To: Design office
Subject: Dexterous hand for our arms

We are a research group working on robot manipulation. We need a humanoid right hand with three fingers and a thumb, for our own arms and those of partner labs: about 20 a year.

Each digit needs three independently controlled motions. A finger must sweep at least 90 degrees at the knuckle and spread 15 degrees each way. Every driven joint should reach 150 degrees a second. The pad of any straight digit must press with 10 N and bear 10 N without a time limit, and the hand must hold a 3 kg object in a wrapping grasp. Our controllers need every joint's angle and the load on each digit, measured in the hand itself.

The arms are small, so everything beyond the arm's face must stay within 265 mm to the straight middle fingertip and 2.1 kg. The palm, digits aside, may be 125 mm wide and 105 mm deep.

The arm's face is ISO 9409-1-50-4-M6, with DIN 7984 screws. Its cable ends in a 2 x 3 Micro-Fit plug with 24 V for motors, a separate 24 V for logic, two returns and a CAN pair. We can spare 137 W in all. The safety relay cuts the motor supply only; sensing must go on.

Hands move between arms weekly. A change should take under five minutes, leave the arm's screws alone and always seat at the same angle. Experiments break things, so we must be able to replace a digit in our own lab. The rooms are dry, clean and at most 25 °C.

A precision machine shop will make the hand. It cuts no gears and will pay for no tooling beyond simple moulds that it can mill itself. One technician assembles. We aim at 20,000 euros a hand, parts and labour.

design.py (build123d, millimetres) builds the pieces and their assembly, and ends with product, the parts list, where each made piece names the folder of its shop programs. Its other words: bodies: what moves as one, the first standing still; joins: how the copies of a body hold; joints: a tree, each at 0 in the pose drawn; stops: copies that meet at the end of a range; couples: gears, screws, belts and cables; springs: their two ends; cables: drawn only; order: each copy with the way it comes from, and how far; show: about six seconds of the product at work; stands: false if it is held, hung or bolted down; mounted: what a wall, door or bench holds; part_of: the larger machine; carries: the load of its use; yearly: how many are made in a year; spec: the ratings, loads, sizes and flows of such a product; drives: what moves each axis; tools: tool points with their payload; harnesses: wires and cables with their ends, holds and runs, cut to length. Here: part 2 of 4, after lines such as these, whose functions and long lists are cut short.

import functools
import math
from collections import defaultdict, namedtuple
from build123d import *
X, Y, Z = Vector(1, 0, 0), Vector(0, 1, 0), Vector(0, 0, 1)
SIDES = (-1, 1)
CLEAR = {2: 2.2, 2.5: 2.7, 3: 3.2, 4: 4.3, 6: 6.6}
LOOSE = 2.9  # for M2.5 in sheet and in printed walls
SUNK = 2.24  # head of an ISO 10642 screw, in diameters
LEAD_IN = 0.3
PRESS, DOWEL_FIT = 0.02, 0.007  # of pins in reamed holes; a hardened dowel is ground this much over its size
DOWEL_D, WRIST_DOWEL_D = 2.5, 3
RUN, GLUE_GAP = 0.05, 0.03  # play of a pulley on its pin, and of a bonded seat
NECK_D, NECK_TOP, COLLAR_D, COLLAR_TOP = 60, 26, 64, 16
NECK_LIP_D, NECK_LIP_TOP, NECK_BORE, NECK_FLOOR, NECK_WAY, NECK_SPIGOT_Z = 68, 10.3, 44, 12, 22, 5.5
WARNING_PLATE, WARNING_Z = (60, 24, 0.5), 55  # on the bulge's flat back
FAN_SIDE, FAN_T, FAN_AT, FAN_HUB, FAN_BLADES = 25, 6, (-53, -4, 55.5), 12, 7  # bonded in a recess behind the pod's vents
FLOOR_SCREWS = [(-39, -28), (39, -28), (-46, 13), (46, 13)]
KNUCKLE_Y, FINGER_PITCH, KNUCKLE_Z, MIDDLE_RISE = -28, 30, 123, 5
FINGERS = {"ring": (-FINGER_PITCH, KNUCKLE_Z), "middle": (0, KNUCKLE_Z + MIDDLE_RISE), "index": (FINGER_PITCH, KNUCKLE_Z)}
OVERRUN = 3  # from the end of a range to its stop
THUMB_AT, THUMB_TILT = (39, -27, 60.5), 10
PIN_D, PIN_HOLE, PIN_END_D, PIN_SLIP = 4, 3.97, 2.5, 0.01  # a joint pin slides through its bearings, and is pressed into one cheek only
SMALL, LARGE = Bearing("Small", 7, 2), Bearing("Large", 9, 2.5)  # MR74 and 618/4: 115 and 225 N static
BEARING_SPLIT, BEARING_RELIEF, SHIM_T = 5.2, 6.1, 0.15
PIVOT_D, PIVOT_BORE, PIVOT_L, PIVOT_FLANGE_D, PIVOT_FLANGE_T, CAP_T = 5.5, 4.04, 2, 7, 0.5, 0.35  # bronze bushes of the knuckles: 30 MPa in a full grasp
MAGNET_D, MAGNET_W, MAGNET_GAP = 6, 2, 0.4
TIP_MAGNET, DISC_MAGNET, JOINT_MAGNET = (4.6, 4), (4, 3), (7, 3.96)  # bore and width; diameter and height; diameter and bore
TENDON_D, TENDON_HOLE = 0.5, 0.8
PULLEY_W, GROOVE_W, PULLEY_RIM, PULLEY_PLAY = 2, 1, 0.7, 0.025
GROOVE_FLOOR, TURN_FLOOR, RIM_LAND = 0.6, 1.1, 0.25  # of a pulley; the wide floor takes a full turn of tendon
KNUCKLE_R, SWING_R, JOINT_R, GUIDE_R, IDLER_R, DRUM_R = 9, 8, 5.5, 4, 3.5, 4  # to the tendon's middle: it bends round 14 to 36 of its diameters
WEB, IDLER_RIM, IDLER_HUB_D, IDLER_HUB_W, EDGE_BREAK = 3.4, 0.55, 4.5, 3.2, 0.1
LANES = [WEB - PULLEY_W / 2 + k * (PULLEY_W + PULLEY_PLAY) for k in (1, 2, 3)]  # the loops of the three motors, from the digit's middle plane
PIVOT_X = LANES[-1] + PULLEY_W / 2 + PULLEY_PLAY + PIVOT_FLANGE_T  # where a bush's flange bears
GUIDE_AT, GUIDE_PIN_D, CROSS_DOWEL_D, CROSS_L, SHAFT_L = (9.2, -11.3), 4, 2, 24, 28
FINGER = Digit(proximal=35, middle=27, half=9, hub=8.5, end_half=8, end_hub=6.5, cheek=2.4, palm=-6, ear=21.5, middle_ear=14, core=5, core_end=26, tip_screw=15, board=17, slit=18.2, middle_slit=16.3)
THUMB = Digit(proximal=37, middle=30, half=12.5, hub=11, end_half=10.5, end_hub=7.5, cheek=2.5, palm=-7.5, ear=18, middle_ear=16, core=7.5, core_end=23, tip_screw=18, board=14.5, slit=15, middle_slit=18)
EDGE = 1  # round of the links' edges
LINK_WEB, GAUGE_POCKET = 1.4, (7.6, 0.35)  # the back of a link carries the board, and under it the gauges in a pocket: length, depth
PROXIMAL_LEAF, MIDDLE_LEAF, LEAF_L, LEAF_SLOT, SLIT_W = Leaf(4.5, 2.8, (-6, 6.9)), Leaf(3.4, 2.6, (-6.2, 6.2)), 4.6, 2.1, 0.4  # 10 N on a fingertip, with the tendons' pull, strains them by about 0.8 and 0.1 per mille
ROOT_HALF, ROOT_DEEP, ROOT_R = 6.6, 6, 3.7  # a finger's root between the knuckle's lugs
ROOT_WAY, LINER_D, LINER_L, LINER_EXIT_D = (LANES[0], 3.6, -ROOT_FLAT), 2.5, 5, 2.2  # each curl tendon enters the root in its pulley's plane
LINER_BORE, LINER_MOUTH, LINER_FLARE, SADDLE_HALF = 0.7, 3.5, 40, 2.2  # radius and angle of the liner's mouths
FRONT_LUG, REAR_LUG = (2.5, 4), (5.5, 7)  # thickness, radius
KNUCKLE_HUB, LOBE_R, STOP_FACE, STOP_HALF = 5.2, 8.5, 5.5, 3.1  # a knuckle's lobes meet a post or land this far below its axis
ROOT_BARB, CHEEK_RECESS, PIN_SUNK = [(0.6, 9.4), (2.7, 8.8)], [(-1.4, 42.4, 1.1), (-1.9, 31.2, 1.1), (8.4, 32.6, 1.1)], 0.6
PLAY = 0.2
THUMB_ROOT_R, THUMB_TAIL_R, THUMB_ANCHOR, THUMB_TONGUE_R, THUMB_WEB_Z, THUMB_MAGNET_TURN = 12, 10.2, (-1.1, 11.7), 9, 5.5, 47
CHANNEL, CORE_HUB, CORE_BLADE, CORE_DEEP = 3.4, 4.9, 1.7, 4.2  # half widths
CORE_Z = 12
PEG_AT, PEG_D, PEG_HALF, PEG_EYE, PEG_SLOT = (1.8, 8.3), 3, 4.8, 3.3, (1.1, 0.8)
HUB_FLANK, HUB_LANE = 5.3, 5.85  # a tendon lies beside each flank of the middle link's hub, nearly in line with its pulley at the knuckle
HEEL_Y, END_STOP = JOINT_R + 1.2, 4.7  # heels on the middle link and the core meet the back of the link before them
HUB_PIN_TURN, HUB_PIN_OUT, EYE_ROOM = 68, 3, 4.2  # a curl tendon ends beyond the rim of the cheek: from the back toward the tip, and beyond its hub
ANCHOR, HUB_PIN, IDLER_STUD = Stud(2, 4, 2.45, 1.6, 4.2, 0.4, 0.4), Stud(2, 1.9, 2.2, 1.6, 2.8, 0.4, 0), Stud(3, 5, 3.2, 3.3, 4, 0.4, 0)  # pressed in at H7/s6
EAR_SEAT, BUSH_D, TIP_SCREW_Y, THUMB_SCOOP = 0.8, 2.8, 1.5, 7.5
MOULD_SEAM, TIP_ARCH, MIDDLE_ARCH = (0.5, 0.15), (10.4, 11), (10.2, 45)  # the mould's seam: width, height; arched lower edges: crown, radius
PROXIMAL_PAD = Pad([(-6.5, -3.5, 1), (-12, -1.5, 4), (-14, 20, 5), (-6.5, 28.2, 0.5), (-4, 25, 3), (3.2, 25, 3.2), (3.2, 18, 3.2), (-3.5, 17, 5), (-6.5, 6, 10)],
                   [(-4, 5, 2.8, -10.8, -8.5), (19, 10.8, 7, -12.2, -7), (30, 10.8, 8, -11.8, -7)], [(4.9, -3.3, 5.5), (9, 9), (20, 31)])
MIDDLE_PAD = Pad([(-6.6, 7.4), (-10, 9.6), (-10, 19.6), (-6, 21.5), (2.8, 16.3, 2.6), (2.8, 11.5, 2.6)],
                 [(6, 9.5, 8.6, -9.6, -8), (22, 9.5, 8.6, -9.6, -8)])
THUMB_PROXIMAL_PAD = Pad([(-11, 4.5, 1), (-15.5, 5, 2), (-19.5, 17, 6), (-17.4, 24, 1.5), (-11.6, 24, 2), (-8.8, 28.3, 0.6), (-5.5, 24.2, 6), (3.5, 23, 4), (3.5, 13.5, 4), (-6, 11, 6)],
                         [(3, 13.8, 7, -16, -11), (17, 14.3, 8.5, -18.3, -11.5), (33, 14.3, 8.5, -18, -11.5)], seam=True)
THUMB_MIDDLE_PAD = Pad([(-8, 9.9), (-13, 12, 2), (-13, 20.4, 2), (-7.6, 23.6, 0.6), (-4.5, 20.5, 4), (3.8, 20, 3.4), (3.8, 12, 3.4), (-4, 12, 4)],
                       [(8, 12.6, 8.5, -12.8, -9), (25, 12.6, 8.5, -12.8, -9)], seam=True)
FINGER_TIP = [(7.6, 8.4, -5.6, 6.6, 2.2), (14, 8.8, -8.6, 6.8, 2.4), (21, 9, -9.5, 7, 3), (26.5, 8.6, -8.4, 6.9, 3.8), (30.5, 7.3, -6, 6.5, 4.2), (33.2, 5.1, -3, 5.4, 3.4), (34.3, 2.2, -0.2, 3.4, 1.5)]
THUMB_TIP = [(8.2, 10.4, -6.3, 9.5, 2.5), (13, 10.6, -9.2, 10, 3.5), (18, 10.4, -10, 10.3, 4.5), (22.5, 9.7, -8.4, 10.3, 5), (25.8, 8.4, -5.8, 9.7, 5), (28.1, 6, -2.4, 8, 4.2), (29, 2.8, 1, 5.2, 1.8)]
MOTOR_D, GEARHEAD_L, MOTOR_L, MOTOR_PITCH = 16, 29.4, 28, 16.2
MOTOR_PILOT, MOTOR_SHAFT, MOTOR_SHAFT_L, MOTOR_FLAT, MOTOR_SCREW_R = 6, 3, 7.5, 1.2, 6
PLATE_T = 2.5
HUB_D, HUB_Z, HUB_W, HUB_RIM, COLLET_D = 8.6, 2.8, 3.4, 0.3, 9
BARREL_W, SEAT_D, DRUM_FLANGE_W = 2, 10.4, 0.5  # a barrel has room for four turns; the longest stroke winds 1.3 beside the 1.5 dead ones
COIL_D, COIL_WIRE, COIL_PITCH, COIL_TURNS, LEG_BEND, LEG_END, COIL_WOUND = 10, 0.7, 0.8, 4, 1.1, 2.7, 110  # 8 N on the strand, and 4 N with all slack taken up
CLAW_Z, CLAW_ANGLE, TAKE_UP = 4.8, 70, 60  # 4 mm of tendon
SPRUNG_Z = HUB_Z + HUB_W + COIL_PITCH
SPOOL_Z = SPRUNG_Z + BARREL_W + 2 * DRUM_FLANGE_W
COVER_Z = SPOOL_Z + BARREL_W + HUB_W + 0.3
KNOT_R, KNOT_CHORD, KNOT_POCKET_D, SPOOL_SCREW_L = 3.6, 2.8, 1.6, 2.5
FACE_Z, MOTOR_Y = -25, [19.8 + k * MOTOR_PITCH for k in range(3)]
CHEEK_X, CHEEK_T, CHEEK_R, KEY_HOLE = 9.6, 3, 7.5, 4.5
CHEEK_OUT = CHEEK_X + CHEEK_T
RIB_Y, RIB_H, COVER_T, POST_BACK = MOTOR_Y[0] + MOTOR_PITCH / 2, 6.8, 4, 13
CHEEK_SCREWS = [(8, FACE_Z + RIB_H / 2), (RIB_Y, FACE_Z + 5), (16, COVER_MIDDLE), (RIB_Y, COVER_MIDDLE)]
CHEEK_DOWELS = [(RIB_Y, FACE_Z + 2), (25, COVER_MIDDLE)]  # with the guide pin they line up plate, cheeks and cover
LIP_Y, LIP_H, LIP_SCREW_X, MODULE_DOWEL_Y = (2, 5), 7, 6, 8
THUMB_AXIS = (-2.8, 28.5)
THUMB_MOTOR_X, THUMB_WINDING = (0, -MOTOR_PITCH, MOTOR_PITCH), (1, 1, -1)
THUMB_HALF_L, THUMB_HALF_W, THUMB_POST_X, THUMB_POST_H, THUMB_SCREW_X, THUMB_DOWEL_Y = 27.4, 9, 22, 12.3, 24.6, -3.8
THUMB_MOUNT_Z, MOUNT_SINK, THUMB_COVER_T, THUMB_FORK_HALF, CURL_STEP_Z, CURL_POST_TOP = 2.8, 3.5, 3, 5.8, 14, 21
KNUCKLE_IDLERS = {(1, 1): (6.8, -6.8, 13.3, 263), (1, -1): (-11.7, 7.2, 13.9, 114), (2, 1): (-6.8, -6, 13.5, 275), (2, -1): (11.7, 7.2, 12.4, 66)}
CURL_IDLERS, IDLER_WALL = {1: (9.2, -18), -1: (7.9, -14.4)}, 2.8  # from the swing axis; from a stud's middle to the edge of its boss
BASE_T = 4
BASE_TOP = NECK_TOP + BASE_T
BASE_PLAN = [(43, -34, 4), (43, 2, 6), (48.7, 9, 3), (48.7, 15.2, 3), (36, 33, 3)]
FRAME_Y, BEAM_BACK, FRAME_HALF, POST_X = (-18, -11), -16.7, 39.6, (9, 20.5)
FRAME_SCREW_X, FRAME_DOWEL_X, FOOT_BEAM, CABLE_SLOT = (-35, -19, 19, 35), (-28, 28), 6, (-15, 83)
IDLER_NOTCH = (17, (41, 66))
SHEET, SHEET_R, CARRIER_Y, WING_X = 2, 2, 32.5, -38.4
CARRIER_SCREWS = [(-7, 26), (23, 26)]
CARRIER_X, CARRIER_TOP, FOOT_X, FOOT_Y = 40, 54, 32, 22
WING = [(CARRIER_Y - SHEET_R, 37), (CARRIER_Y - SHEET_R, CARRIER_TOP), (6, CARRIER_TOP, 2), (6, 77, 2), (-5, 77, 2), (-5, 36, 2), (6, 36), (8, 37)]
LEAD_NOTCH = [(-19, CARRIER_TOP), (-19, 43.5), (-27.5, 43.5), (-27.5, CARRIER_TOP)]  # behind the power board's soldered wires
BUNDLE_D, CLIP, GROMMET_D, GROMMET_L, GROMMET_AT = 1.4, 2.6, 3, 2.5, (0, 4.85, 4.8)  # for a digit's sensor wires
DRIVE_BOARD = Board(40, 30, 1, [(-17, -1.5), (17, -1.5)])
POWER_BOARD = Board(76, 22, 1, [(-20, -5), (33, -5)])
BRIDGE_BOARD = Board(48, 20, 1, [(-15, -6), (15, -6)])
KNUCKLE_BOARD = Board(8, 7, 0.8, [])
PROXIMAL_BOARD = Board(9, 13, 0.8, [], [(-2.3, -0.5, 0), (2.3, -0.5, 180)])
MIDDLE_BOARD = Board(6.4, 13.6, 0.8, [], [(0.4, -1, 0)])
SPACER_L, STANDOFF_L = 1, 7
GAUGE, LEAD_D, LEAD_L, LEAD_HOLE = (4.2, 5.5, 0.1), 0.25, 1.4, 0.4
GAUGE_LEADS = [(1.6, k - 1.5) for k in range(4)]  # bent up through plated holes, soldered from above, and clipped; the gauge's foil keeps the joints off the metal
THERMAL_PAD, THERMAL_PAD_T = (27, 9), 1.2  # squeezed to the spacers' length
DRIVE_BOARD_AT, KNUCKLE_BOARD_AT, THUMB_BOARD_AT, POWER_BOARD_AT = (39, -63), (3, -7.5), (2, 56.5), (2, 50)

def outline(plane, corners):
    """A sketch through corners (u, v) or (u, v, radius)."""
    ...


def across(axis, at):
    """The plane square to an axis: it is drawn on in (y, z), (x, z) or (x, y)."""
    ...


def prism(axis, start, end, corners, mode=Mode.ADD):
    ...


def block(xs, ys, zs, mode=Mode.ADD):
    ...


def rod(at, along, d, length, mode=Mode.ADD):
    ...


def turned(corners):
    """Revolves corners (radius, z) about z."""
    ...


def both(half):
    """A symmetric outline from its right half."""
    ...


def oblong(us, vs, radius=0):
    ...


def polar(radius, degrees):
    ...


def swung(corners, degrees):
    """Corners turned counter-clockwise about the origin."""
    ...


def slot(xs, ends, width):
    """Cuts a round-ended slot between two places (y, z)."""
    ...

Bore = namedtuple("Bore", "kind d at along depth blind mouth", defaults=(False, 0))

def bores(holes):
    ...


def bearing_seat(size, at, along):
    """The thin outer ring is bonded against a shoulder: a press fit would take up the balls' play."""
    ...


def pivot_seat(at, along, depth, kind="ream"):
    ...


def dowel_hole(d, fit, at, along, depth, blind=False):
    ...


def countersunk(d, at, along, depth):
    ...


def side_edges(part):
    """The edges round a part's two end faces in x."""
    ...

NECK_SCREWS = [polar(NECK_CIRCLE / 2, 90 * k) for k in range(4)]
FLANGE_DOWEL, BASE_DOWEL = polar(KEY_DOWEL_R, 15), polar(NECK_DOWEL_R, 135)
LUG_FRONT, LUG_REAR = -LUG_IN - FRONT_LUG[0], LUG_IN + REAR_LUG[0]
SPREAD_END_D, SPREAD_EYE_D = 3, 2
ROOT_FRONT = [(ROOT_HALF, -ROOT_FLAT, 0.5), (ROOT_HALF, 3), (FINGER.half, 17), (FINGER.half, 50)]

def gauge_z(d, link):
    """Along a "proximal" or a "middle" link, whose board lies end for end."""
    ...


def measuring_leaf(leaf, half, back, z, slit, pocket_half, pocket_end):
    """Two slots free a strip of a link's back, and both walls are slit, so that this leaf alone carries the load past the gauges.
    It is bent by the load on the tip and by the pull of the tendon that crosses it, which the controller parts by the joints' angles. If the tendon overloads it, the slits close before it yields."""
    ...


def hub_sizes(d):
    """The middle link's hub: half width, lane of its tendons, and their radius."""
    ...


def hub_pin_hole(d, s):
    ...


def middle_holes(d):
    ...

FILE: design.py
def middle_link(d):
    half, _, radius = hub_sizes(d)
    gap, fork, pin = CORE_HUB + PLAY, d.middle - JOINT_R - 1.8, polar(radius + HUB_PIN_OUT, HUB_PIN_TURN)
    with BuildPart() as heel:
        rod(X * -CHANNEL, X, 2 * (radius + PULLEY_RIM), 2 * CHANNEL)
        block((-CHANNEL, CHANNEL), (HEEL_Y, 15), (-15, 15), Mode.INTERSECT)
        face = swung([(radius + PULLEY_RIM, -1)], OVERRUN)[0][1]
        prism("y", 0, 15, oblong((-CHANNEL, CHANNEL), (-20, face), 1.1), Mode.SUBTRACT)
    with BuildPart() as link:
        prism("x", -d.end_half, d.end_half, [(d.palm, 0), (d.end_hub, 0), (d.end_hub, d.middle + d.end_hub, d.end_hub), (d.palm, d.middle + d.end_hub, -d.palm)])
        fillet(side_edges(link.part), EDGE)
        measuring_leaf(MIDDLE_LEAF, d.end_half, d.end_hub, gauge_z(d, "middle"), d.middle_slit, CHANNEL, d.middle)
        for s in SIDES:  # the proximal link's cheeks sweep here; each tendon lies on the step that is left
            rod(X * s * HUB_FLANK, X * s, 2 * d.hub + 1, d.half, Mode.SUBTRACT)
            prism("x", s * HUB_FLANK, s * d.half, [(-15, 0), (15, 0), (15, pin[1]), (pin[0], pin[1] + 0.5), (-15, radius - 1)], Mode.SUBTRACT)  # the tendons' ways to their pins
            rod(hub_pin_hole(d, s).at, X * s, EYE_ROOM, d.half, Mode.SUBTRACT)  # room for the tendon's eye
        rod(X * -HUB_FLANK, X, 2 * (radius + PULLEY_RIM), 2 * HUB_FLANK)
        rod(X * -half, X, 2 * radius - TENDON_D, 2 * half)
        block((-CHANNEL, CHANNEL), (-15, d.end_hub - LINK_WEB), (-15, 60), Mode.SUBTRACT)
        prism("y", -15, 15, oblong((-CHANNEL, CHANNEL), (-20, HEEL_Y), 1.6), Mode.SUBTRACT)
        add(heel.part)
        prism("y", -15, d.end_hub - LINK_WEB, oblong((-gap, gap), (fork, 60), 1.6), Mode.SUBTRACT)
        prism("y", -15, 15, oblong((-gap, gap), (d.middle - END_STOP, 60), 1.6), Mode.SUBTRACT)
        bores(middle_holes(d))
    return link.part


def make_middle_link():
    return middle_link(FINGER)


def make_thumb_middle():
    return middle_link(THUMB)


def core_holes(d):
    return [*(bearing_seat(SMALL, (s * CORE_HUB, 0, 0), X * -s) for s in SIDES), Bore("ream", MAGNET_D + GLUE_GAP, (CORE_HUB, 0, 0), -X, 2 * CORE_HUB),
            Bore("ream", PEG_D, (CORE_BLADE, *PEG_AT), -X, 2 * CORE_BLADE), Bore("tap", 2, (0, -CORE_DEEP, PEG_AT[1]), Y, CORE_DEEP + 0.8),
            Bore("tap", 2, (-d.core, TIP_SCREW_Y, d.tip_screw), X, 5, True)]


def distal_core(d):
    """A hub with two tendon grooves and a heel, a blade for the tension peg, and a head that carries the rubber tip."""
    with BuildPart() as core:
        rod(X * -CORE_HUB, X, 2 * (JOINT_R + PULLEY_RIM), 2 * CORE_HUB)
        for s in SIDES:
            rod(X * s * CORE_BLADE, X * s, 20, GROOVE_W, Mode.SUBTRACT)
        rod(X * -CORE_HUB, X, 2 * JOINT_R - TENDON_D, 2 * CORE_HUB)
        block((-CORE_BLADE, CORE_BLADE), (-CORE_DEEP, CORE_DEEP), (0, CORE_Z))
        prism("x", -CORE_BLADE, CORE_BLADE, swung([(0, -END_STOP), (d.end_hub + 0.3, -END_STOP), (d.end_hub + 0.3, -1.5, 3), (CORE_DEEP, CORE_DEEP)], OVERRUN))
        prism("x", -d.core, d.core, both([(CORE_DEEP, CORE_Z), (CORE_DEEP, d.core_end, 3.5)]))
        bores(core_holes(d))
    return core.part


def make_distal_core():
    return distal_core(FINGER)


def make_thumb_core():
    return distal_core(THUMB)


# ---------------------------------------------------------------- rubber
def pad_blank(shape):
    with BuildPart() as blank:
        loft([outline(across("z", z), both([(face, front, 2 if half - face > 1 else 1), (half, shoulder, 2 if half - face > 1 else 1), (half, 6)]))
              for z, half, face, front, shoulder in shape.rows], ruled=True)
        if shape.seam:
            wide, high = MOULD_SEAM
            prism("x", -wide / 2, wide / 2, [(0, shape.rows[0][0]), *((front - high, z) for z, _, _, front, _ in shape.rows), (0, shape.rows[-1][0])])
        prism("x", -20, 20, shape.side, Mode.INTERSECT)
        if shape.tongue:
            prism("y", -20, 20, both(shape.tongue), Mode.INTERSECT)
    return blank.part


def ear_holes(half, z):
    return [b for s in SIDES for b in (Bore("drill", BUSH_D, (0, 0, z), X * s, 20), Bore("seat", 4.2, (s * (half + EAR_SEAT), 0, z), X * s, 5))]


def proximal_room(d):
    """What a proximal pad leaves free: the link, and the way of the palm-side tendon."""
    with BuildPart() as room:
        if d is FINGER:
            prism("y", d.palm, 30, both([(ROOT_HALF, -20), *ROOT_FRONT[1:]]))
            prism("y", LUG_FRONT - 0.4, 0, oblong((-FRONT_LUG[1] - 0.4, FRONT_LUG[1] + 0.4), (-20, FRONT_LUG[1] + 0.4), 4))
            block((-ROOT_HALF, ROOT_HALF), (LUG_FRONT - 0.4, 0), (-20, 1))
        else:
            block((-d.half, d.half), (d.palm, 30), (-20, 50))
            for z, r in ((0, THUMB_ROOT_R + 0.3), (d.proximal, d.hub + 0.6)):
                rod((-d.half, 0, z), X, 2 * r, 2 * d.half)
        inner = d.half - d.cheek
        prism("x", -inner, inner, [(d.palm, 6), (-d.hub - 0.3, d.proximal - 7), (-d.hub - 0.3, 50), (0, 50), (0, 6)])
        if d is THUMB:
            prism("x", -THUMB_SCOOP, THUMB_SCOOP, [(d.palm, 17), (-15, 23), (-15, 50), (d.palm, 50)])
    return room.part


def arch(shape, half, back):
    """Hollows a pad's lower edge on the palm side."""
    crown, radius = shape
    with BuildSketch(across("y", back)) as sketch:
        with Locations((0, crown - radius)):
            Circle(radius)
        Rectangle(2 * half, 4 * crown, mode=Mode.INTERSECT)
    extrude(sketch.sketch, amount=8)


def middle_room(d):
    with BuildPart() as room:
        block((-d.end_half, d.end_half), (d.palm, 30), (-20, 50))
        if d is THUMB:
            prism("x", -THUMB_SCOOP, THUMB_SCOOP, [(d.palm, 17), (-10, 19), (-10, 50), (d.palm, 50)])
        else:
            arch(MIDDLE_ARCH, d.end_half, d.palm)
    return room.part


def link_pad(shape, room, half, ear):
    with BuildPart() as pad:
        add(pad_blank(shape))
        add(room, mode=Mode.SUBTRACT)
        bores(ear_holes(half, ear))
    return pad.part


def make_proximal_pad():
    return link_pad(PROXIMAL_PAD, proximal_room(FINGER), FINGER.half, FINGER.ear)


def make_middle_pad():
    return link_pad(MIDDLE_PAD, middle_room(FINGER), FINGER.end_half, FINGER.middle_ear)


def make_thumb_proximal_pad():
    return link_pad(THUMB_PROXIMAL_PAD, proximal_room(THUMB), THUMB.half, THUMB.ear)


def make_thumb_middle_pad():
    return link_pad(THUMB_MIDDLE_PAD, middle_room(THUMB), THUMB.end_half, THUMB.middle_ear)


def tip_room(d):
    with BuildPart() as room:
        prism("x", -d.core, d.core, both([(CORE_DEEP, -20), (CORE_DEEP, d.core_end, 3.5)]))
        arch(TIP_ARCH, d.end_half, -CORE_DEEP)
    return room.part


def tip_cap(d, rows):
    wide, high = MOULD_SEAM
    with BuildPart() as seam:
        loft([outline(across("z", z), oblong((-half, half), (front - high, back + high), r)) for z, half, front, back, r in rows])
        block((-wide / 2, wide / 2), (-20, 20), (0, 50), Mode.INTERSECT)
    with BuildPart() as cap:
        loft([outline(across("z", z), oblong((-half, half), (front, back), r)) for z, half, front, back, r in rows])
        add(seam.part)
        add(tip_room(d), mode=Mode.SUBTRACT)
        bores([Bore("drill", BUSH_D, (0, TIP_SCREW_Y, d.tip_screw), -X, 20), Bore("seat", 4, (-d.core - EAR_SEAT, TIP_SCREW_Y, d.tip_screw), -X, 10)])
    return cap.part


def make_tip_cap():
    return tip_cap(FINGER, FINGER_TIP)


def make_thumb_tip_cap():
    return tip_cap(THUMB, THUMB_TIP)


# ---------------------------------------------------------------- finger module
def motor_holes(x, y, z, way):
    """Pilot and two countersunk screws of a gearhead whose face lies at z."""
    top = Vector(x, y, z + PLATE_T)
    return [Bore("drill", MOTOR_PILOT + 0.1, top, -Z, PLATE_T, mouth=MOTOR_PILOT + 0.5), *(countersunk(2, top + way * s * MOTOR_SCREW_R, -Z, PLATE_T) for s in SIDES)]


def side_taps(places):
    return [Bore("tap", 2, (s * CHEEK_X, *p), X * -s, 4, True) for p in places for s in SIDES]


def cross_hole(place):
    """A close slip fit: the dowel goes in with retaining compound."""
    return dowel_hole(CROSS_DOWEL_D, PRESS, (CHEEK_X, *place), -X, 2 * CHEEK_X)


LIP_Z, LIP_T = FACE_Z - LIP_H / 2, LIP_Y[1] - LIP_Y[0]
MOTOR_PLATE_HOLES = [*(b for y in MOTOR_Y for b in motor_holes(0, y, FACE_Z, X)), *side_taps(CHEEK_SCREWS[:2]), cross_hole(CHEEK_DOWELS[0]),
                     dowel_hole(GUIDE_PIN_D, -PIN_SLIP, (STOP_HALF, *GUIDE_AT), -X, 2 * STOP_HALF),
                     *(Bore("drill", CLEAR[2.5], (s * LIP_SCREW_X, LIP_Y[0], LIP_Z), Y, LIP_T) for s in SIDES),
                     dowel_hole(DOWEL_D, RUN, (0, MODULE_DOWEL_Y, FACE_Z), Z, 5, True)]
DRUM_COVER_HOLES = [*(bearing_seat(SMALL, (0, y, FACE_Z + COVER_Z), Z) for y in MOTOR_Y),
                    *(Bore("seat", BEARING_RELIEF, (0, y, FACE_Z + COVER_Z), Z, SMALL.w + PLAY) for y in MOTOR_Y), *side_taps(CHEEK_SCREWS[2:]), cross_hole(CHEEK_DOWELS[1])]


def make_motor_plate():
    """Its post carries the guide pin, and stops the knuckle at both ends."""
    end, half = MOTOR_Y[-1] + 7.5, MOTOR_D / 2 + 0.7
    with BuildPart() as plate:
        prism("z", FACE_Z, FACE_Z + PLATE_T, both([(CHEEK_X, LIP_Y[0]), (CHEEK_X, RIB_Y + 3), (half, RIB_Y + 7, 6), (half, end, 7.5)]))
        block((-CHEEK_X, CHEEK_X), LIP_Y, (FACE_Z - LIP_H, FACE_Z))
        block((-CHEEK_X, CHEEK_X), (LIP_Y[0], POST_BACK), (FACE_Z, FACE_Z + RIB_H))
        block((-CHEEK_X, CHEEK_X), (RIB_Y - 2.2, RIB_Y + 2.2), (FACE_Z, FACE_Z + RIB_H))
        block((-STOP_HALF, STOP_HALF), (LIP_Y[0], POST_BACK), (FACE_Z, -STOP_FACE))
        bores(MOTOR_PLATE_HOLES)
    return plate.part


def make_drum_cover():
    """Carries the drums' outer bearings, so that the tendons don't bend the gearheads' shafts. It lifts off the drums' journals."""
    r = SMALL.d / 2 + 1.4
    with BuildPart() as cover:
        prism("z", FACE_Z + COVER_Z, FACE_Z + COVER_Z + COVER_T, both([(CHEEK_X, CHEEK_SCREWS[2][0] - 2.2), (CHEEK_X, RIB_Y + 3), (r, MOTOR_Y[1] + 8, 10), (r, MOTOR_Y[2] + r, r)]))
        bores(DRUM_COVER_HOLES)
    return cover.part


def cheek_holes(s):
    x, out = s * CHEEK_X, X * s
    board = [Bore("tap", 2, (x, DRIVE_BOARD_AT[0] + u, DRIVE_BOARD_AT[1] + v), out, CHEEK_T) for u, v in DRIVE_BOARD.holes if s > 0]
    return [Bore("seat", PIVOT_FLANGE_D + PLAY, (x, 0, 0), out, PIVOT_X - CHEEK_X), pivot_seat((s * PIVOT_X, 0, 0), out, CHEEK_OUT - PIVOT_X),
            dowel_hole(GUIDE_PIN_D, PRESS, (x, *GUIDE_AT), out, CHEEK_T), *(dowel_hole(CROSS_DOWEL_D, PRESS, (x, *p), out, CHEEK_T) for p in CHEEK_DOWELS),
            *(Bore("drill", CLEAR[2], (x, *p), out, CHEEK_T) for p in CHEEK_SCREWS), *board]


def cheek(s):
    """The right cheek goes on down as the drive board's seat and heat spreader."""
    back, top, foot = RIB_Y + 2.6, FACE_Z + COVER_Z + COVER_T + 0.4, FACE_Z + PLAY
    y0, y1, z = DRIVE_BOARD_AT[0] - DRIVE_BOARD.length / 2, DRIVE_BOARD_AT[0] + DRIVE_BOARD.length / 2, DRIVE_BOARD_AT[1] + DRIVE_BOARD.holes[0][1]
    leg = [(y0 + 3, foot, 1.6), (y0, z - 5.5, 2), (y1, z - 5.5, 2), (y1, z + 5.5, 2), (back, z + 22, 8)] if s > 0 else [(back, foot, 1)]
    with BuildPart() as plate:
        prism("x", *sorted((s * CHEEK_X, s * (CHEEK_X + CHEEK_T))),
              [(-CHEEK_R, CHEEK_R, CHEEK_R), (-CHEEK_R, -2.5, CHEEK_R), (LIP_Y[0], -16, 6), (LIP_Y[0], foot, 1), *leg, (back, top, 2.4), (CHEEK_R, top, 4), (CHEEK_R, CHEEK_R, CHEEK_R)])
        slot((s * CHEEK_X, s * CHEEK_OUT), [(MOTOR_Y[0], FACE_Z + z) for z in (BARREL_Z + 1, SET_SCREW_Z[1])], KEY_HOLE)  # to the first loop's knots and set screws
        bores(cheek_holes(s))
    return plate.part


def make_left_cheek():
    return cheek(-1)


def make_right_cheek():
    return cheek(1)


SET_SCREW_Z = (HUB_Z + HUB_W / 2, SPOOL_Z + BARREL_W + HUB_W / 2)
BARREL_R, BARREL_Z, DRUM_TOP, DRUM_BORE, DRUM_JOURNAL = DRUM_R - TENDON_D / 2, SPRUNG_Z + DRUM_FLANGE_W, COVER_Z + SMALL.w, 5.4, PIN_D - PIN_SLIP


# Each strand ends in a knot, sunk in a pocket that is open to the side, so that it is renewed with the drum in place. Tumbling rounds the holes' edges.
SPOOL_SCREWS, CHORD_HALF = [Vector(*polar(1, s * 45)) for s in SIDES], 3
DRUM_HOLES = [Bore("tap", 2.5, (HUB_D / 2, 0, SET_SCREW_Z[0]), -X, (HUB_D - MOTOR_SHAFT) / 2 + 0.7)]
SPRUNG_SPOOL_HOLES = [Bore("drill", KNOT_POCKET_D, (-SEAT_D / 2, 0, BARREL_Z + PLAY), X, SEAT_D / 2 - KNOT_CHORD + RUN, True),
                      Bore("drill", TENDON_HOLE, (-KNOT_CHORD, -CHORD_HALF, BARREL_Z + TENDON_D), Y, 2 * CHORD_HALF)]
TENSION_SPOOL_HOLES = [*(Bore("tap", 2.5, way * COLLET_D / 2 + Z * SET_SCREW_Z[1], -way, (COLLET_D - PIN_D) / 2 + 0.4) for way in SPOOL_SCREWS),
                       Bore("drill", KNOT_POCKET_D, (-COLLET_D / 2, 0, SET_SCREW_Z[1]), X, KNOT_POCKET_D + 0.1, True),
                       Bore("drill", TENDON_HOLE, (-KNOT_R, 0, SPOOL_Z + BARREL_W + HUB_W), -Z, HUB_W + TENDON_D, True)]


def wedge(angle):
    """Corners of a sector about -x."""
    return [(0, 0), *(polar(2 * HUB_D, 180 + k * angle / 2) for k in (-1, 0, 1))]


def corners_at(sketch, d):
    """A sketch's corners on a circle, on its -x side."""
    return [v for v in sketch.vertices() if v.X < -0.1 and abs(v.Y) > 0.1 and abs(math.hypot(v.X, v.Y) - d / 2) < 0.01]


def make_drum():
    """The arbor of a loop's two spools. The sprung one's claw lies in the gap of its hub."""
    r = DRUM_JOURNAL / 2
    with BuildPart() as drum:
        for d, height in ((SEAT_D, HUB_RIM), (HUB_D, HUB_W)):
            with BuildSketch(Plane.XY.offset(HUB_Z)) as hub:
                Circle(d / 2)
                Polygon(*wedge(CLAW_ANGLE + TAKE_UP), align=None, mode=Mode.SUBTRACT)
                Circle(r)
                fillet(corners_at(hub, DRUM_JOURNAL), 0.75)
                fillet(corners_at(hub, d), 0.6)
            extrude(amount=height)
        turned([(0, HUB_Z), (r, HUB_Z), (r, DRUM_TOP - LEAD_IN), (r - LEAD_IN, DRUM_TOP), (0, DRUM_TOP)])
        bores([Bore("ream", MOTOR_SHAFT, (0, 0, HUB_Z), Z, DRUM_BORE, True), *DRUM_HOLES])
    return drum.part

def make_sprung_spool():
    """The strand that opens the digit winds here. Its pull holds the claw against the drum; when it slackens, the spring winds it in."""
    r, flange, top = (PIN_D + RUN) / 2, BARREL_Z + BARREL_W, SPOOL_Z - RUN
    with BuildPart() as spool:
        with BuildSketch(Plane.XY.offset(CLAW_Z)) as claw:
            Circle(HUB_D / 2)
            Polygon(*wedge(CLAW_ANGLE), align=None, mode=Mode.INTERSECT)
            Circle(r, mode=Mode.SUBTRACT)
            fillet(corners_at(claw, 2 * r), 0.75)
            fillet(corners_at(claw, HUB_D), 0.6)
        extrude(amount=SPRUNG_Z - CLAW_Z)
        turned([(r, HUB_Z + HUB_W), (LEG_END - PLAY, HUB_Z + HUB_W), (LEG_END - PLAY, SPRUNG_Z), (SEAT_D / 2, SPRUNG_Z), (SEAT_D / 2, BARREL_Z), (BARREL_R, BARREL_Z),
                (BARREL_R, flange), (COLLET_D / 2, flange), (COLLET_D / 2, top), (r, top)])
        bores(SPRUNG_SPOOL_HOLES)
    return spool.part


def make_tension_spool():
    """The strand that grips winds here. The key holds it while the motor draws the loop to 15 N; two set screws at 0.55 N m then lock it."""
    collar, r = SPOOL_Z + BARREL_W, (PIN_D + RUN) / 2
    with BuildPart() as spool:
        turned([(r, SPOOL_Z), (BARREL_R, SPOOL_Z), (BARREL_R, collar), (COLLET_D / 2, collar), (COLLET_D / 2, collar + HUB_W), (r, collar + HUB_W)])
        bores(TENSION_SPOOL_HOLES)
    return spool.part


LEG_TURN = math.degrees(math.asin((LEG_BEND - COIL_WIRE / 2) / (COIL_D / 2 - LEG_BEND)))  # from the face that a leg hooks over to the end of the coil
COIL_RISE = COIL_PITCH * (COIL_TURNS - LEG_TURN / 180)


def leg_tips(hand):
    return Vector(LEG_END, -hand * COIL_WIRE / 2, 0), Vector(LEG_END, hand * COIL_WIRE / 2, COIL_RISE)


def take_up_spring(hand):
    """A torsion spring round the drum's hub, wound right-handed (1) or left-handed; its legs hook over the hub and the claw."""
    with BuildPart() as spring:
        with BuildLine() as path:
            start = Vector(*polar(1, hand * LEG_TURN))
            coil = Edge.make_helix(COIL_PITCH, COIL_RISE, COIL_D / 2, lefthand=hand < 0).rotate(Axis.Z, hand * LEG_TURN)
            add(coil)
            for end, tip in enumerate(leg_tips(hand)):
                knee = Vector(start.X * (COIL_D / 2 - LEG_BEND), tip.Y, tip.Z)
                Line(tip, knee)
                TangentArc(knee, coil @ end, tangent=X)
        with BuildSketch(Plane(leg_tips(hand)[0], z_dir=X)):
            Circle(COIL_WIRE / 2)
        sweep(path=path.wire())
    return spring.part


def make_right_spring():
    return take_up_spring(1)


def make_left_spring():
    return take_up_spring(-1)


def groove(radius, rim, floor):
    """Corners of a pulley's rim, from its upper side. The groove flares, for a tendon that comes in up to 8 degrees off its plane; on the small idlers, 13."""
    half = [(radius + rim, PULLEY_W / 2), (radius + rim, PULLEY_W / 2 - RIM_LAND), (radius - TENDON_D / 2, floor / 2)]
    return [*half, *((r, -z) for r, z in reversed(half))]


def pulley(radius, pin, floor=GROOVE_FLOOR, lead_in=LEAD_IN):
    """All pulleys and idlers run on hardened, ground pins, in MoS2 grease."""
    bore, side = (pin + RUN) / 2, PULLEY_W / 2
    with BuildPart() as wheel:
        turned([(bore, side - lead_in), (bore + lead_in, side), *groove(radius, PULLEY_RIM, floor), (bore, -side)])
    return wheel.part


def make_swing_pulley():
    return pulley(SWING_R, PIN_D, TURN_FLOOR)


def make_thumb_idler():
    """Its hub is longer than its rim is wide: 29 MPa at the tendon's limit."""
    bore, hub, side = (IDLER_STUD.neck_d + GLUE_GAP) / 2, IDLER_HUB_D / 2, IDLER_HUB_W / 2
    with BuildPart() as wheel:
        turned([(bore, side - EDGE_BREAK), (bore + EDGE_BREAK, side), (hub, side), (hub, PULLEY_W / 2), *groove(IDLER_R, IDLER_RIM, GROOVE_FLOOR),
                (hub, -PULLEY_W / 2), (hub, -side), (bore, -side)])
    return wheel.part


def make_knuckle_pulley():
    return pulley(KNUCKLE_R, PIN_D)


def make_joint_idler():
    return pulley(JOINT_R, PIN_D, TURN_FLOOR)


def make_coupling_idler():
    return pulley(JOINT_R, PIN_D + PRESS)


def make_guide_idler():
    return pulley(GUIDE_R, GUIDE_PIN_D, lead_in=EDGE_BREAK)


def sleeve(outer, bore, length):
    with BuildPart() as ring:
        Cylinder(outer / 2, length)
        Hole(bore / 2)
    return ring.part


PIVOT_SECTION = [(PIVOT_BORE / 2, -PIVOT_L), (PIVOT_D / 2, -PIVOT_L), (PIVOT_D / 2, 0), (PIVOT_FLANGE_D / 2, 0), (PIVOT_FLANGE_D / 2, PIVOT_FLANGE_T),
                 (PIVOT_BORE / 2 + PLAY, PIVOT_FLANGE_T), (PIVOT_BORE / 2, PIVOT_FLANGE_T - PLAY)]


def make_pivot_bush():
    """It runs greased on a hardened pin, and its flange takes the thrust."""
    with BuildPart() as bush:
        turned(PIVOT_SECTION)
    return bush.part


def make_pivot_cap():
    with BuildPart() as cap:
        rod((0, 0, 0), -Z, PIVOT_D, CAP_T)
    return cap.part


PINS = {"Middle pin": (FINGER.half, FINGER.cheek), "End pin": (FINGER.end_half, FINGER.end_half - CORE_HUB - PLAY),
        "Thumb pin": (THUMB.half, THUMB.cheek), "Thumb end pin": (THUMB.end_half, THUMB.end_half - CORE_HUB - PLAY),
        "Spread pin": ((LUG_REAR - LUG_FRONT) / 2, FRONT_LUG[0], SPREAD_END_D, 0.1)}
SPREAD_MIDDLE = (LUG_REAR + LUG_FRONT) / 2
SPREAD_PIN_HOLES = [Bore("drill", SPREAD_EYE_D, (PIN_D / 2, 0, -SPREAD_MIDDLE), -X, PIN_D, mouth=SPREAD_EYE_D + 4 * LEAD_IN)]


def pin_section(half, cheek_t, end_d=PIN_END_D, sunk=PIN_SUNK):
    end, r, tip = (end_d - PIN_SLIP) / 2, (PIN_D - PIN_SLIP / 2) / 2, sunk - half
    return [(0, tip), (end - LEAD_IN, tip), (end, tip + LEAD_IN), (end, cheek_t - half), (r - LEAD_IN, cheek_t - half), (r, cheek_t - half + LEAD_IN), (r, half - 0.1), (0, half - 0.1)]


def joint_pin(name):
    with BuildPart() as pin:
        turned(pin_section(*PINS[name]))
    return pin.part


def make_middle_pin():
    return joint_pin("Middle pin")


def make_end_pin():
    return joint_pin("End pin")


def make_thumb_pin():
    return joint_pin("Thumb pin")


def make_thumb_end_pin():
    return joint_pin("Thumb end pin")


def make_spread_pin():
    """Both lugs carry it: it is pressed through the thick one, and its step stops on the thin one. The sensor wires cross the spread axis through its eye, in which a wire clocks it for pressing."""
    with BuildPart() as pin:
        add(joint_pin("Spread pin"))
        bores(SPREAD_PIN_HOLES)
    return pin.part


def stud_section(s):
    r = (s.d + PRESS) / 2
    return [(0, -s.shank), (r - LEAD_IN, -s.shank), (r, LEAD_IN - s.shank), (r, 0), (s.neck_d / 2, 0), (s.neck_d / 2, s.neck),
            (s.head_d / 2 - s.slope, s.neck), (s.head_d / 2, s.neck + s.head / 2), (s.head_d / 2, s.neck + s.head), (0, s.neck + s.head)]


def make_anchor_pin():
    """Its neck takes the spliced eyes of two knuckle tendons side by side."""
    with BuildPart() as pin:
        turned(stud_section(ANCHOR))
    return pin.part


def make_hub_pin():
    """A curl tendon is fed in at its pocket, round the hub, and its spliced eye is dropped over the low head. The cheek keeps the tendon on the hub."""
    with BuildPart() as pin:
        turned(stud_section(HUB_PIN))
    return pin.part


def make_idler_stud():
    """It is pressed in up to its ground neck, on which one of the thumb's idlers runs."""
    with BuildPart() as stud:
        turned(stud_section(IDLER_STUD))
    return stud.part


TENSION_PEG_HOLES = [Bore("drill", 0.8, (PEG_D / 2, 0, s * PEG_EYE), -X, PEG_D) for s in SIDES]


def make_tension_peg():
    """Both coupling tendons are tucked through it and wind on the same way. A screwdriver draws them taut, and a set screw locks it."""
    with BuildPart() as peg:
        Cylinder((PEG_D - RUN) / 2, 2 * PEG_HALF)
        chamfer(peg.edges().sort_by(Axis.Z)[0], LEAD_IN)
        block((-PEG_SLOT[0] / 2, PEG_SLOT[0] / 2), (-PEG_D, PEG_D), (PEG_HALF - PEG_SLOT[1], PEG_HALF), Mode.SUBTRACT)
        bores(TENSION_PEG_HOLES)
    return peg.part


# ---------------------------------------------------------------- thumb module
PALM_SIDE = (-1, 1, -1)  # for each loop, the side in x on which its palm-side strand runs
FORK_Z, FORK_TOP = THUMB_POST_H, COVER_Z + THUMB_COVER_T
SWING = Pos(THUMB_AXIS[0], 0, THUMB_AXIS[1]) * Rot(0, -THUMB_TILT, 0)


def point(frame, *p):
    return (frame * Pos(*p)).position


def heading(frame, way):
    return point(frame, way) - frame.position


CURL_POST = LANES[0] - IDLER_STUD.neck / 2


def idler_seat(k, s):
    """The face on which the idler of a strand lies, with z along its stud."""
    if not k:
        return SWING * Plane((s * CURL_POST, *CURL_IDLERS[s]), z_dir=X * s).location
    *centre, bearing_angle = KNUCKLE_IDLERS[k, s]
    out = Vector(*polar(1, bearing_angle))
    return Plane(Vector(*centre) - out * IDLER_STUD.neck / 2, x_dir=Z.cross(out), z_dir=out).location


THUMB_PLATE_HOLES = [*(b for x in THUMB_MOTOR_X for b in motor_holes(x, 0, 0, Y)),
                     *(Bore("tap", 2.5, (s * THUMB_SCREW_X, 0, THUMB_POST_H), -Z, 6.3, True) for s in SIDES),
                     *(dowel_hole(DOWEL_D, -PRESS, (s * THUMB_SCREW_X, THUMB_DOWEL_Y, THUMB_POST_H), -Z, 6, True) for s in SIDES),
                     *(Bore("tap", 2.5, (s * THUMB_SCREW_X, THUMB_HALF_W, THUMB_MOUNT_Z), -Y, 5.8, True) for s in SIDES)]
THUMB_FORK_HOLES = [*(bearing_seat(SMALL, (x, 0, COVER_Z), Z) for x in THUMB_MOTOR_X), *(Bore("seat", BEARING_RELIEF, (x, 0, COVER_Z), Z, SMALL.w + PLAY) for x in THUMB_MOTOR_X),
                    *(Bore("drill", CLEAR[2.5], (s * THUMB_SCREW_X, 0, FORK_Z), Z, FORK_TOP - FORK_Z) for s in SIDES),
                    *(dowel_hole(DOWEL_D, RUN, (s * THUMB_SCREW_X, THUMB_DOWEL_Y, FORK_Z), Z, FORK_TOP - FORK_Z) for s in SIDES),
                    *(Bore("ream", IDLER_STUD.d, idler_seat(k, s).position, heading(idler_seat(k, s), -Z), IDLER_STUD.shank + 0.7 if k else 2 * CURL_POST, k > 0)
                      for k in range(3) for s in SIDES),
                    pivot_seat(point(SWING, CHEEK_OUT, 0, 0), heading(SWING, -X), 2 * CHEEK_OUT)._replace(mouth=0)]


def make_thumb_plate():
    with BuildPart() as plate:
        prism("z", 0, THUMB_POST_H, oblong((-THUMB_HALF_L, THUMB_HALF_L), (-THUMB_HALF_W, THUMB_HALF_W), 1))
        block((-THUMB_POST_X, THUMB_POST_X), (-THUMB_HALF_W, THUMB_HALF_W), (PLATE_T, THUMB_POST_H), Mode.SUBTRACT)
        bores(THUMB_PLATE_HOLES)
    return plate.part


IDLER_BOSS_Z, IDLER_FOOT_Z, IDLER_ROOM, SPOOL_ROOM = 11, KNUCKLE_IDLERS[2, -1][2] - IDLER_WALL, IDLER_R + IDLER_RIM + 0.35, COLLET_D + 0.6


def leaning(x, z, *radius):
    """The corner at a height on a face that stands square to the swing axis."""
    return THUMB_AXIS[0] + x / math.cos(math.radians(THUMB_TILT)) + (THUMB_AXIS[1] - z) * math.tan(math.radians(THUMB_TILT)), z, *radius


def tilted(x, z, *radius):
    """A corner that is given from the swing axis."""
    return point(SWING, x, 0, z).X, point(SWING, x, 0, z).Z, *radius


def beside_idler(strand, aside, out=0, *radius):
    return *tuple(point(idler_seat(*strand), aside, 0, out))[:2], *radius


def make_thumb_fork():
    """The drums' cover, with two cheeks for the swing shaft and a land that stops the swing.
    It stands on two feet and carries the idlers on three posts; between these, key and tweezers reach every spool from the front."""
    half, floor = THUMB_FORK_HALF, -SWING_R - PULLEY_RIM - 0.4
    (low_y, low_z), (high_y, _) = CURL_IDLERS[1], CURL_IDLERS[-1]
    with BuildPart() as fork:
        prism("y", -half, half, [(-THUMB_HALF_L, FORK_TOP), (-THUMB_HALF_L, FORK_Z), (-THUMB_POST_X, FORK_Z), (-THUMB_POST_X, COVER_Z),
                                 (THUMB_POST_X, COVER_Z), (THUMB_POST_X, FORK_Z), (THUMB_HALF_L, FORK_Z), (THUMB_HALF_L, FORK_TOP),
                                 leaning(CHEEK_OUT, FORK_TOP, 1.3), tilted(CHEEK_OUT, half, 0.8), tilted(PIVOT_X, half, 0.8), leaning(PIVOT_X, FORK_TOP, 1.3),
                                 leaning(STOP_HALF, FORK_TOP, 1.3), tilted(STOP_HALF, -STOP_FACE), tilted(-STOP_HALF, -STOP_FACE), tilted(-STOP_HALF, floor, 1.3),
                                 tilted(-PIVOT_X, floor, 1.3), tilted(-PIVOT_X, half, 0.8), tilted(-CHEEK_OUT, half, 0.8), leaning(-CHEEK_OUT, FORK_TOP, 1.3)])
        for front, back in (((1, 1), (2, -1)), ((2, 1), (1, -1))):  # a post in each gap between the drums
            post = [beside_idler(strand, s * IDLER_WALL, out) for strand in (front, back) for s, out in ((-1, -3.5), (-1, 0), (1, 0), (1, -3.5))]
            prism("z", IDLER_BOSS_Z, COVER_Z, post)
            if back == (2, -1):  # this stud stands lower
                prism("z", IDLER_FOOT_Z, IDLER_BOSS_Z, [post[0], *post[3:]])
        block((-THUMB_POST_X, 0), (half, 2 * half), (0, COVER_Z), Mode.SUBTRACT)  # the upper curl idler's stud is pressed in past this post
        for strand in KNUCKLE_IDLERS:
            prism("z", 0, FORK_TOP + 0.5, [beside_idler(strand, *c) for c in oblong((-IDLER_ROOM - 0.4, IDLER_ROOM + 0.4), (0, 6), 1.3)], Mode.SUBTRACT)
        for s in SIDES:  # the curl idlers and their strands
            prism("y", high_y - IDLER_ROOM, half, [leaning(s * x, z) for x, z, _ in oblong((CURL_POST, CURL_POST + 4), (0, 23))], Mode.SUBTRACT)
        for y, top in ((low_y + IDLER_WALL, CURL_STEP_Z), (high_y + IDLER_WALL, CURL_POST_TOP)):  # their post is rooted in the land
            prism("y", SPOOL_ROOM / 2 + PLAY, y, [tilted(-CURL_POST, low_z - 2.5), tilted(CURL_POST, low_z - 2.5), leaning(CURL_POST, top), leaning(-CURL_POST, top)])
        rod(point(SWING, -LANES[2], -1.5, floor - 0.4), -Y, 2.2, half, Mode.SUBTRACT)  # the outer strand dips here when the thumb crosses the palm
        for x in THUMB_MOTOR_X:
            rod((x, 0, 0), Z, SPOOL_ROOM, COVER_Z, Mode.SUBTRACT)
        bores(THUMB_FORK_HOLES)
    return fork.part


# ---------------------------------------------------------------- palm frame
BEAM_FRONT, BEAM_Z = KNUCKLE_Y + LIP_Y[1], KNUCKLE_Z + FACE_Z - LIP_H
THUMB_DRIVE = Pos(THUMB_AT) * Rot(0, 90 - THUMB_TILT, 0) * SWING.inverse()
THUMB_MOUNTS = [point(THUMB_DRIVE, s * THUMB_SCREW_X, 0, THUMB_MOUNT_Z) for s in SIDES]
BRIDGE_AT = Plane((0, BEAM_FRONT - STANDOFF_L, KNUCKLE_Z + LIP_Z - BRIDGE_BOARD.holes[0][1]), x_dir=X, z_dir=-Y).location
BASE_PLATE_HOLES = [*(countersunk(4, (*p, BASE_TOP), -Z, BASE_T) for p in NECK_SCREWS), dowel_hole(WRIST_DOWEL_D, RUN, (*BASE_DOWEL, NECK_TOP), Z, BASE_T),
                    *(countersunk(3, (x, sum(FRAME_Y) / 2, NECK_TOP), Z, BASE_T) for x in FRAME_SCREW_X),
                    *(dowel_hole(DOWEL_D, RUN, (x, sum(FRAME_Y) / 2, BASE_TOP), -Z, BASE_T) for x in FRAME_DOWEL_X),
                    *(Bore("tap", 2.5, (*p, BASE_TOP), -Z, BASE_T) for p in FLOOR_SCREWS + CARRIER_SCREWS)]
PALM_FRAME_HOLES = [*(Bore("tap", 2.5, (x + s * LIP_SCREW_X, BEAM_FRONT, z + LIP_Z), Y, BEAM_BACK - BEAM_FRONT) for x, z in FINGERS.values() for s in SIDES),
                    *(dowel_hole(DOWEL_D, -PRESS, (x, KNUCKLE_Y + MODULE_DOWEL_Y, z + FACE_Z), -Z, z + FACE_Z - BEAM_Z) for x, z in FINGERS.values()),
                    *(Bore("tap", 2, point(BRIDGE_AT, *p, -STANDOFF_L), Y, 5, True) for p in BRIDGE_BOARD.holes),
                    *(Bore("seat", 4.8, (p.X, FRAME_Y[1], p.Z), -Y, MOUNT_SINK) for p in THUMB_MOUNTS),
                    *(Bore("drill", CLEAR[2.5], (p.X, FRAME_Y[1], p.Z), -Y, FRAME_Y[1] - FRAME_Y[0]) for p in THUMB_MOUNTS),
                    *(Bore("tap", 3, (x, sum(FRAME_Y) / 2, BASE_TOP), Z, 7, True) for x in FRAME_SCREW_X),
                    *(dowel_hole(DOWEL_D, -PRESS, (x, sum(FRAME_Y) / 2, BASE_TOP), Z, FOOT_BEAM) for x in FRAME_DOWEL_X)]


def make_base_plate():
    with BuildPart() as plate:
        prism("z", NECK_TOP, BASE_TOP, both(BASE_PLAN))
        rod((0, 2, NECK_TOP), Z, NECK_WAY, BASE_T, Mode.SUBTRACT)
        bores(BASE_PLATE_HOLES)
    return plate.part


def make_palm_frame():
    """Two posts between the rows of motors, a foot, and a beam on which the finger modules sit."""
    foot, seat = BASE_TOP + FOOT_BEAM, BEAM_Z + LIP_H
    with BuildPart() as frame:
        prism("y", BEAM_FRONT, FRAME_Y[1], both([(FRAME_HALF, BASE_TOP), (FRAME_HALF, foot, 1), (POST_X[1], foot, 3.5), (POST_X[1], BEAM_Z, 3.5), (FRAME_HALF, BEAM_Z, 1),
                                                 (FRAME_HALF, seat), (CHEEK_X + 1, seat, 3.5), (CHEEK_X + 1, seat + MIDDLE_RISE)]))
        prism("y", BEAM_FRONT, FRAME_Y[1], oblong((-POST_X[0], POST_X[0]), (foot, BEAM_Z), 3.5), Mode.SUBTRACT)
        block((-FRAME_HALF, FRAME_HALF), (BEAM_FRONT, FRAME_Y[0]), (BASE_TOP, BEAM_Z), Mode.SUBTRACT)
        for xs in ((-FRAME_HALF, -POST_X[1]), (-POST_X[0], POST_X[0]), (POST_X[1], FRAME_HALF)):
            block(xs, (BEAM_BACK, FRAME_Y[1]), (foot + 3.5, seat + MIDDLE_RISE), Mode.SUBTRACT)
        block((-FRAME_HALF, FRAME_HALF), (BEAM_BACK, FRAME_Y[1]), (seat - 2, seat + MIDDLE_RISE), Mode.SUBTRACT)
        prism("y", *FRAME_Y, oblong((CABLE_SLOT[0] - 2.6, CABLE_SLOT[0] + 2.6), (CABLE_SLOT[1] - 5.5, CABLE_SLOT[1] + 5.5), 1.6), Mode.SUBTRACT)
        prism("y", *FRAME_Y, oblong((IDLER_NOTCH[0], FRAME_HALF), IDLER_NOTCH[1], 1.6), Mode.SUBTRACT)  # for the thumb's curl idlers
        bores(PALM_FRAME_HOLES)
    return frame.part


THUMB_BOARD_PLACE = Plane((WING_X - SHEET - SPACER_L, *THUMB_BOARD_AT), x_dir=Z, z_dir=-X).location
POWER_BOARD_PLACE = Plane((POWER_BOARD_AT[0], CARRIER_Y + SHEET + SPACER_L, POWER_BOARD_AT[1]), x_dir=-X, z_dir=Y).location
BOARD_CARRIER_HOLES = [Bore("tap", 2, point(place, *p, -SPACER_L), heading(place, -Z), SHEET)
                       for place, board in ((THUMB_BOARD_PLACE, DRIVE_BOARD), (POWER_BOARD_PLACE, POWER_BOARD)) for p in board.holes]
BOARD_CARRIER_HOLES += [Bore("drill", LOOSE, (*p, BASE_TOP), Z, SHEET) for p in CARRIER_SCREWS]
CARRIER_BEND = (WING_X + SHEET_R, BASE_TOP + SHEET + SHEET_R)  # where the wall ends: x at the wing, z at the foot
CARRIER_WALL = [(-FOOT_X, CARRIER_BEND[1]), (FOOT_X, CARRIER_BEND[1]), (FOOT_X, 37), (CARRIER_X, 41), (CARRIER_X, CARRIER_TOP),
                *LEAD_NOTCH, (CARRIER_BEND[0], CARRIER_TOP), (CARRIER_BEND[0], 37), (-FOOT_X, 37)]


def make_board_carrier():
    """A wall for the power board, a foot, and a wing for the thumb's drive board."""
    y, back, r = CARRIER_Y - SHEET_R, CARRIER_Y + SHEET, SHEET_R + SHEET
    x, z = CARRIER_BEND
    with BuildPart() as carrier:
        prism("y", CARRIER_Y, back, CARRIER_WALL)
        prism("x", -FOOT_X, FOOT_X, [(FOOT_Y, BASE_TOP), (back, BASE_TOP, r), (back, z), (CARRIER_Y, z), (CARRIER_Y, BASE_TOP + SHEET, SHEET_R), (FOOT_Y, BASE_TOP + SHEET)])
        prism("z", WING[0][1], CARRIER_TOP, [(x, back), (WING_X - SHEET, back, r), (WING_X - SHEET, y), (WING_X, y), (WING_X, CARRIER_Y, SHEET_R), (x, CARRIER_Y)])
        prism("x", WING_X - SHEET, WING_X, WING)
        bores(BOARD_CARRIER_HOLES)
    return carrier.part


# ---------------------------------------------------------------- boards
def gauge_place(x, y, turn):
    return Pos(x, y, 0) * Rot(0, 0, turn)


def bare_board(b):
    with BuildPart() as board:
        with BuildSketch():
            RectangleRounded(b.length, b.width, 1)
            if b.holes:
                with Locations(b.holes):
                    Circle(CLEAR[2] / 2, mode=Mode.SUBTRACT)
            for gauge in b.gauges:
                with Locations(gauge_place(*gauge)), Locations(GAUGE_LEADS):
                    Circle(LEAD_HOLE / 2, mode=Mode.SUBTRACT)
        extrude(amount=b.thick)
    return board.part


def make_drive_board():
    return bare_board(DRIVE_BOARD)


def make_power_board():
    return bare_board(POWER_BOARD)


def make_bridge_board():
    return bare_board(BRIDGE_BOARD)


def make_knuckle_board():
    return bare_board(KNUCKLE_BOARD)


def make_proximal_board():
    return bare_board(PROXIMAL_BOARD)


def make_middle_board():
    return bare_board(MIDDLE_BOARD)


def make_thermal_pad():
    with BuildPart() as pad:
        with BuildSketch():
            RectangleRounded(*THERMAL_PAD, 1)
        extrude(amount=THERMAL_PAD_T)
    return pad.part


def make_wire_clip():
    """An eye that is bonded on with its -x face; the wires are threaded through and fixed with a dab of silicone."""
    with BuildPart() as clip:
        Box(CLIP, CLIP, CLIP)
        fillet(clip.edges().filter_by(Axis.Z).group_by(Axis.X)[-1], 1)
        Hole(BUNDLE_D / 2)
    return clip.part


# ---------------------------------------------------------------- bought
def make_gear_motor():
    with BuildPart() as motor:
        r, back = MOTOR_D / 2, -GEARHEAD_L - MOTOR_L
        turned([(0, back), (r - 0.5, back), (r, back + 0.5), (r, -GEARHEAD_L - 0.4), (r - 0.4, -GEARHEAD_L), (r, 0.4 - GEARHEAD_L), (r, 0),
                (MOTOR_PILOT / 2, 0), (MOTOR_PILOT / 2, 1), (MOTOR_SHAFT / 2 + 0.03, 1), (MOTOR_SHAFT / 2 + 0.03, -6), (0, -6)])
        bores([Bore("tap", 2, (s * MOTOR_SCREW_R, 0, 0), -Z, 4.5) for s in SIDES])
    return motor.part


def make_motor_shaft():
    with BuildPart() as shaft:
        rod((0, 0, -5.9), Z, MOTOR_SHAFT, MOTOR_SHAFT_L + 5.9)
        block((MOTOR_FLAT, 2), (-2, 2), (2, MOTOR_SHAFT_L), Mode.SUBTRACT)
    return shaft.part


def make_fan():
    """It draws at z = 0 and blows toward +z."""
    bore = FAN_SIDE - 1.2
    with BuildPart() as fan:
        with BuildSketch():
            RectangleRounded(FAN_SIDE, FAN_SIDE, 2)
            Circle(bore / 2, mode=Mode.SUBTRACT)
            Circle(FAN_HUB / 2)
        extrude(amount=FAN_T)
        rod((0, 0, 0), Z, FAN_HUB, 0.6, Mode.SUBTRACT)
        with PolarLocations((bore + FAN_HUB) / 4, 4, start_angle=45), Locations((0, 0, FAN_T - 0.4)):
            Box((bore - FAN_HUB) / 2 + 1, 1, 0.8)
        with PolarLocations((bore + FAN_HUB) / 4 - 0.8, FAN_BLADES), Locations((0, 0, FAN_T / 2 - 0.2)):
            Box((bore - FAN_HUB) / 2, 5, 0.5, rotation=(40, 0, 0))
    return fan.part


def make_warning_plate():
    with BuildPart() as plate:
        with BuildSketch():
            RectangleRounded(*WARNING_PLATE[:2], 2)
        extrude(amount=WARNING_PLATE[2])
    return plate.part


def make_disc_magnet():
    with BuildPart() as magnet:
        rod((0, 0, 0), Z, *DISC_MAGNET)
    return magnet.part


def make_joint_magnet():
    with BuildPart() as magnet:
        add(sleeve(*JOINT_MAGNET, MAGNET_W))
        chamfer(magnet.edges().filter_by(GeomType.CIRCLE).group_by(SortBy.RADIUS)[0], LEAD_IN)
    return magnet.part


def make_tendon_liner():
    """The tendon bends by 37 degrees at most, and so lies on the mouth's round, clear of its edge."""
    (cos, sin), bore = polar(LINER_MOUTH, LINER_FLARE), LINER_BORE / 2
    mouth, knee = bore + LINER_MOUTH - cos, sin - LINER_MOUTH * math.tan(math.radians(LINER_FLARE / 2))
    with BuildPart() as liner:
        turned([(mouth, 0), (LINER_D / 2, 0), (LINER_D / 2, LINER_L), (mouth, LINER_L), (bore, LINER_L - knee, LINER_MOUTH), (bore, knee, LINER_MOUTH)])
    return liner.part


def make_strain_gauge():
    with BuildPart() as gauge:
        Box(*GAUGE, align=(Align.CENTER, Align.CENTER, Align.MIN))
        for place in GAUGE_LEADS:
            rod(place, Z, LEAD_D, LEAD_L)
    return gauge.part


def standard_part(name):
    """Screws, set screws, inserts and dowel pins by their standard's name."""
    standard, size = name.split()
    d, length = map(float, size.lstrip("M").split("x"))
    r, tip = d / 2, [(0, -length), (0.4 * d, -length), (d / 2, 0.1 * d - length)]
    section = {"ISO4762": tip + [(r, 0), (0.7 * d + 0.5, 0), (0.7 * d + 0.5, d, 0.1 * d), (0, d)],
               "ISO7045": tip + [(r, 0), (d, 0), (d, 0.8 * d, 0.5 * d), (0, 0.8 * d)],
               "ISO7380": tip + [(r, 0), (0.94 * d, 0), (0.94 * d, 0.56 * d, 0.45 * d), (0, 0.56 * d)],
               "ISO10642": tip + [(r, r - SUNK * r), (SUNK * r, 0), (0, 0)],
               "ISO4026": tip + [(r, 0), (0, 0)],
               "INSERT": oblong((r, r + 0.5), (-length, 0)),
               "ISO2338": [(0, 0), (r - 0.2, 0), (r, 0.2), (r, length - 0.2), (r - 0.2, length), (0, length)]}[standard]
    with BuildPart() as part:
        turned(section)
        if standard not in ("INSERT", "ISO2338"):
            with BuildSketch(Plane.XY.offset(section[-1][1])):
                if standard == "ISO7045":
                    with PolarLocations(0, 2, angular_range=180):
                        Rectangle(0.95 * d, 0.25 * d)
                else:
                    RegularPolygon((0.25 if standard == "ISO4026" else 0.32) * d, 6, major_radius=False)
            extrude(amount=-0.4 * d, mode=Mode.SUBTRACT)
    return part.part


# ---------------------------------------------------------------- where each copy lies, what holds it, and when it goes in
PLACES, BODIES, WHERE = defaultdict(list), defaultdict(list, palm=[]), {}
JOINS, JOINTS, STOPS, SPRINGS, COUPLES, DRIVES, TENDONS, TOOLS = [], [], [], [], [], [], [], []
FRAMES, NAMED = {}, {}
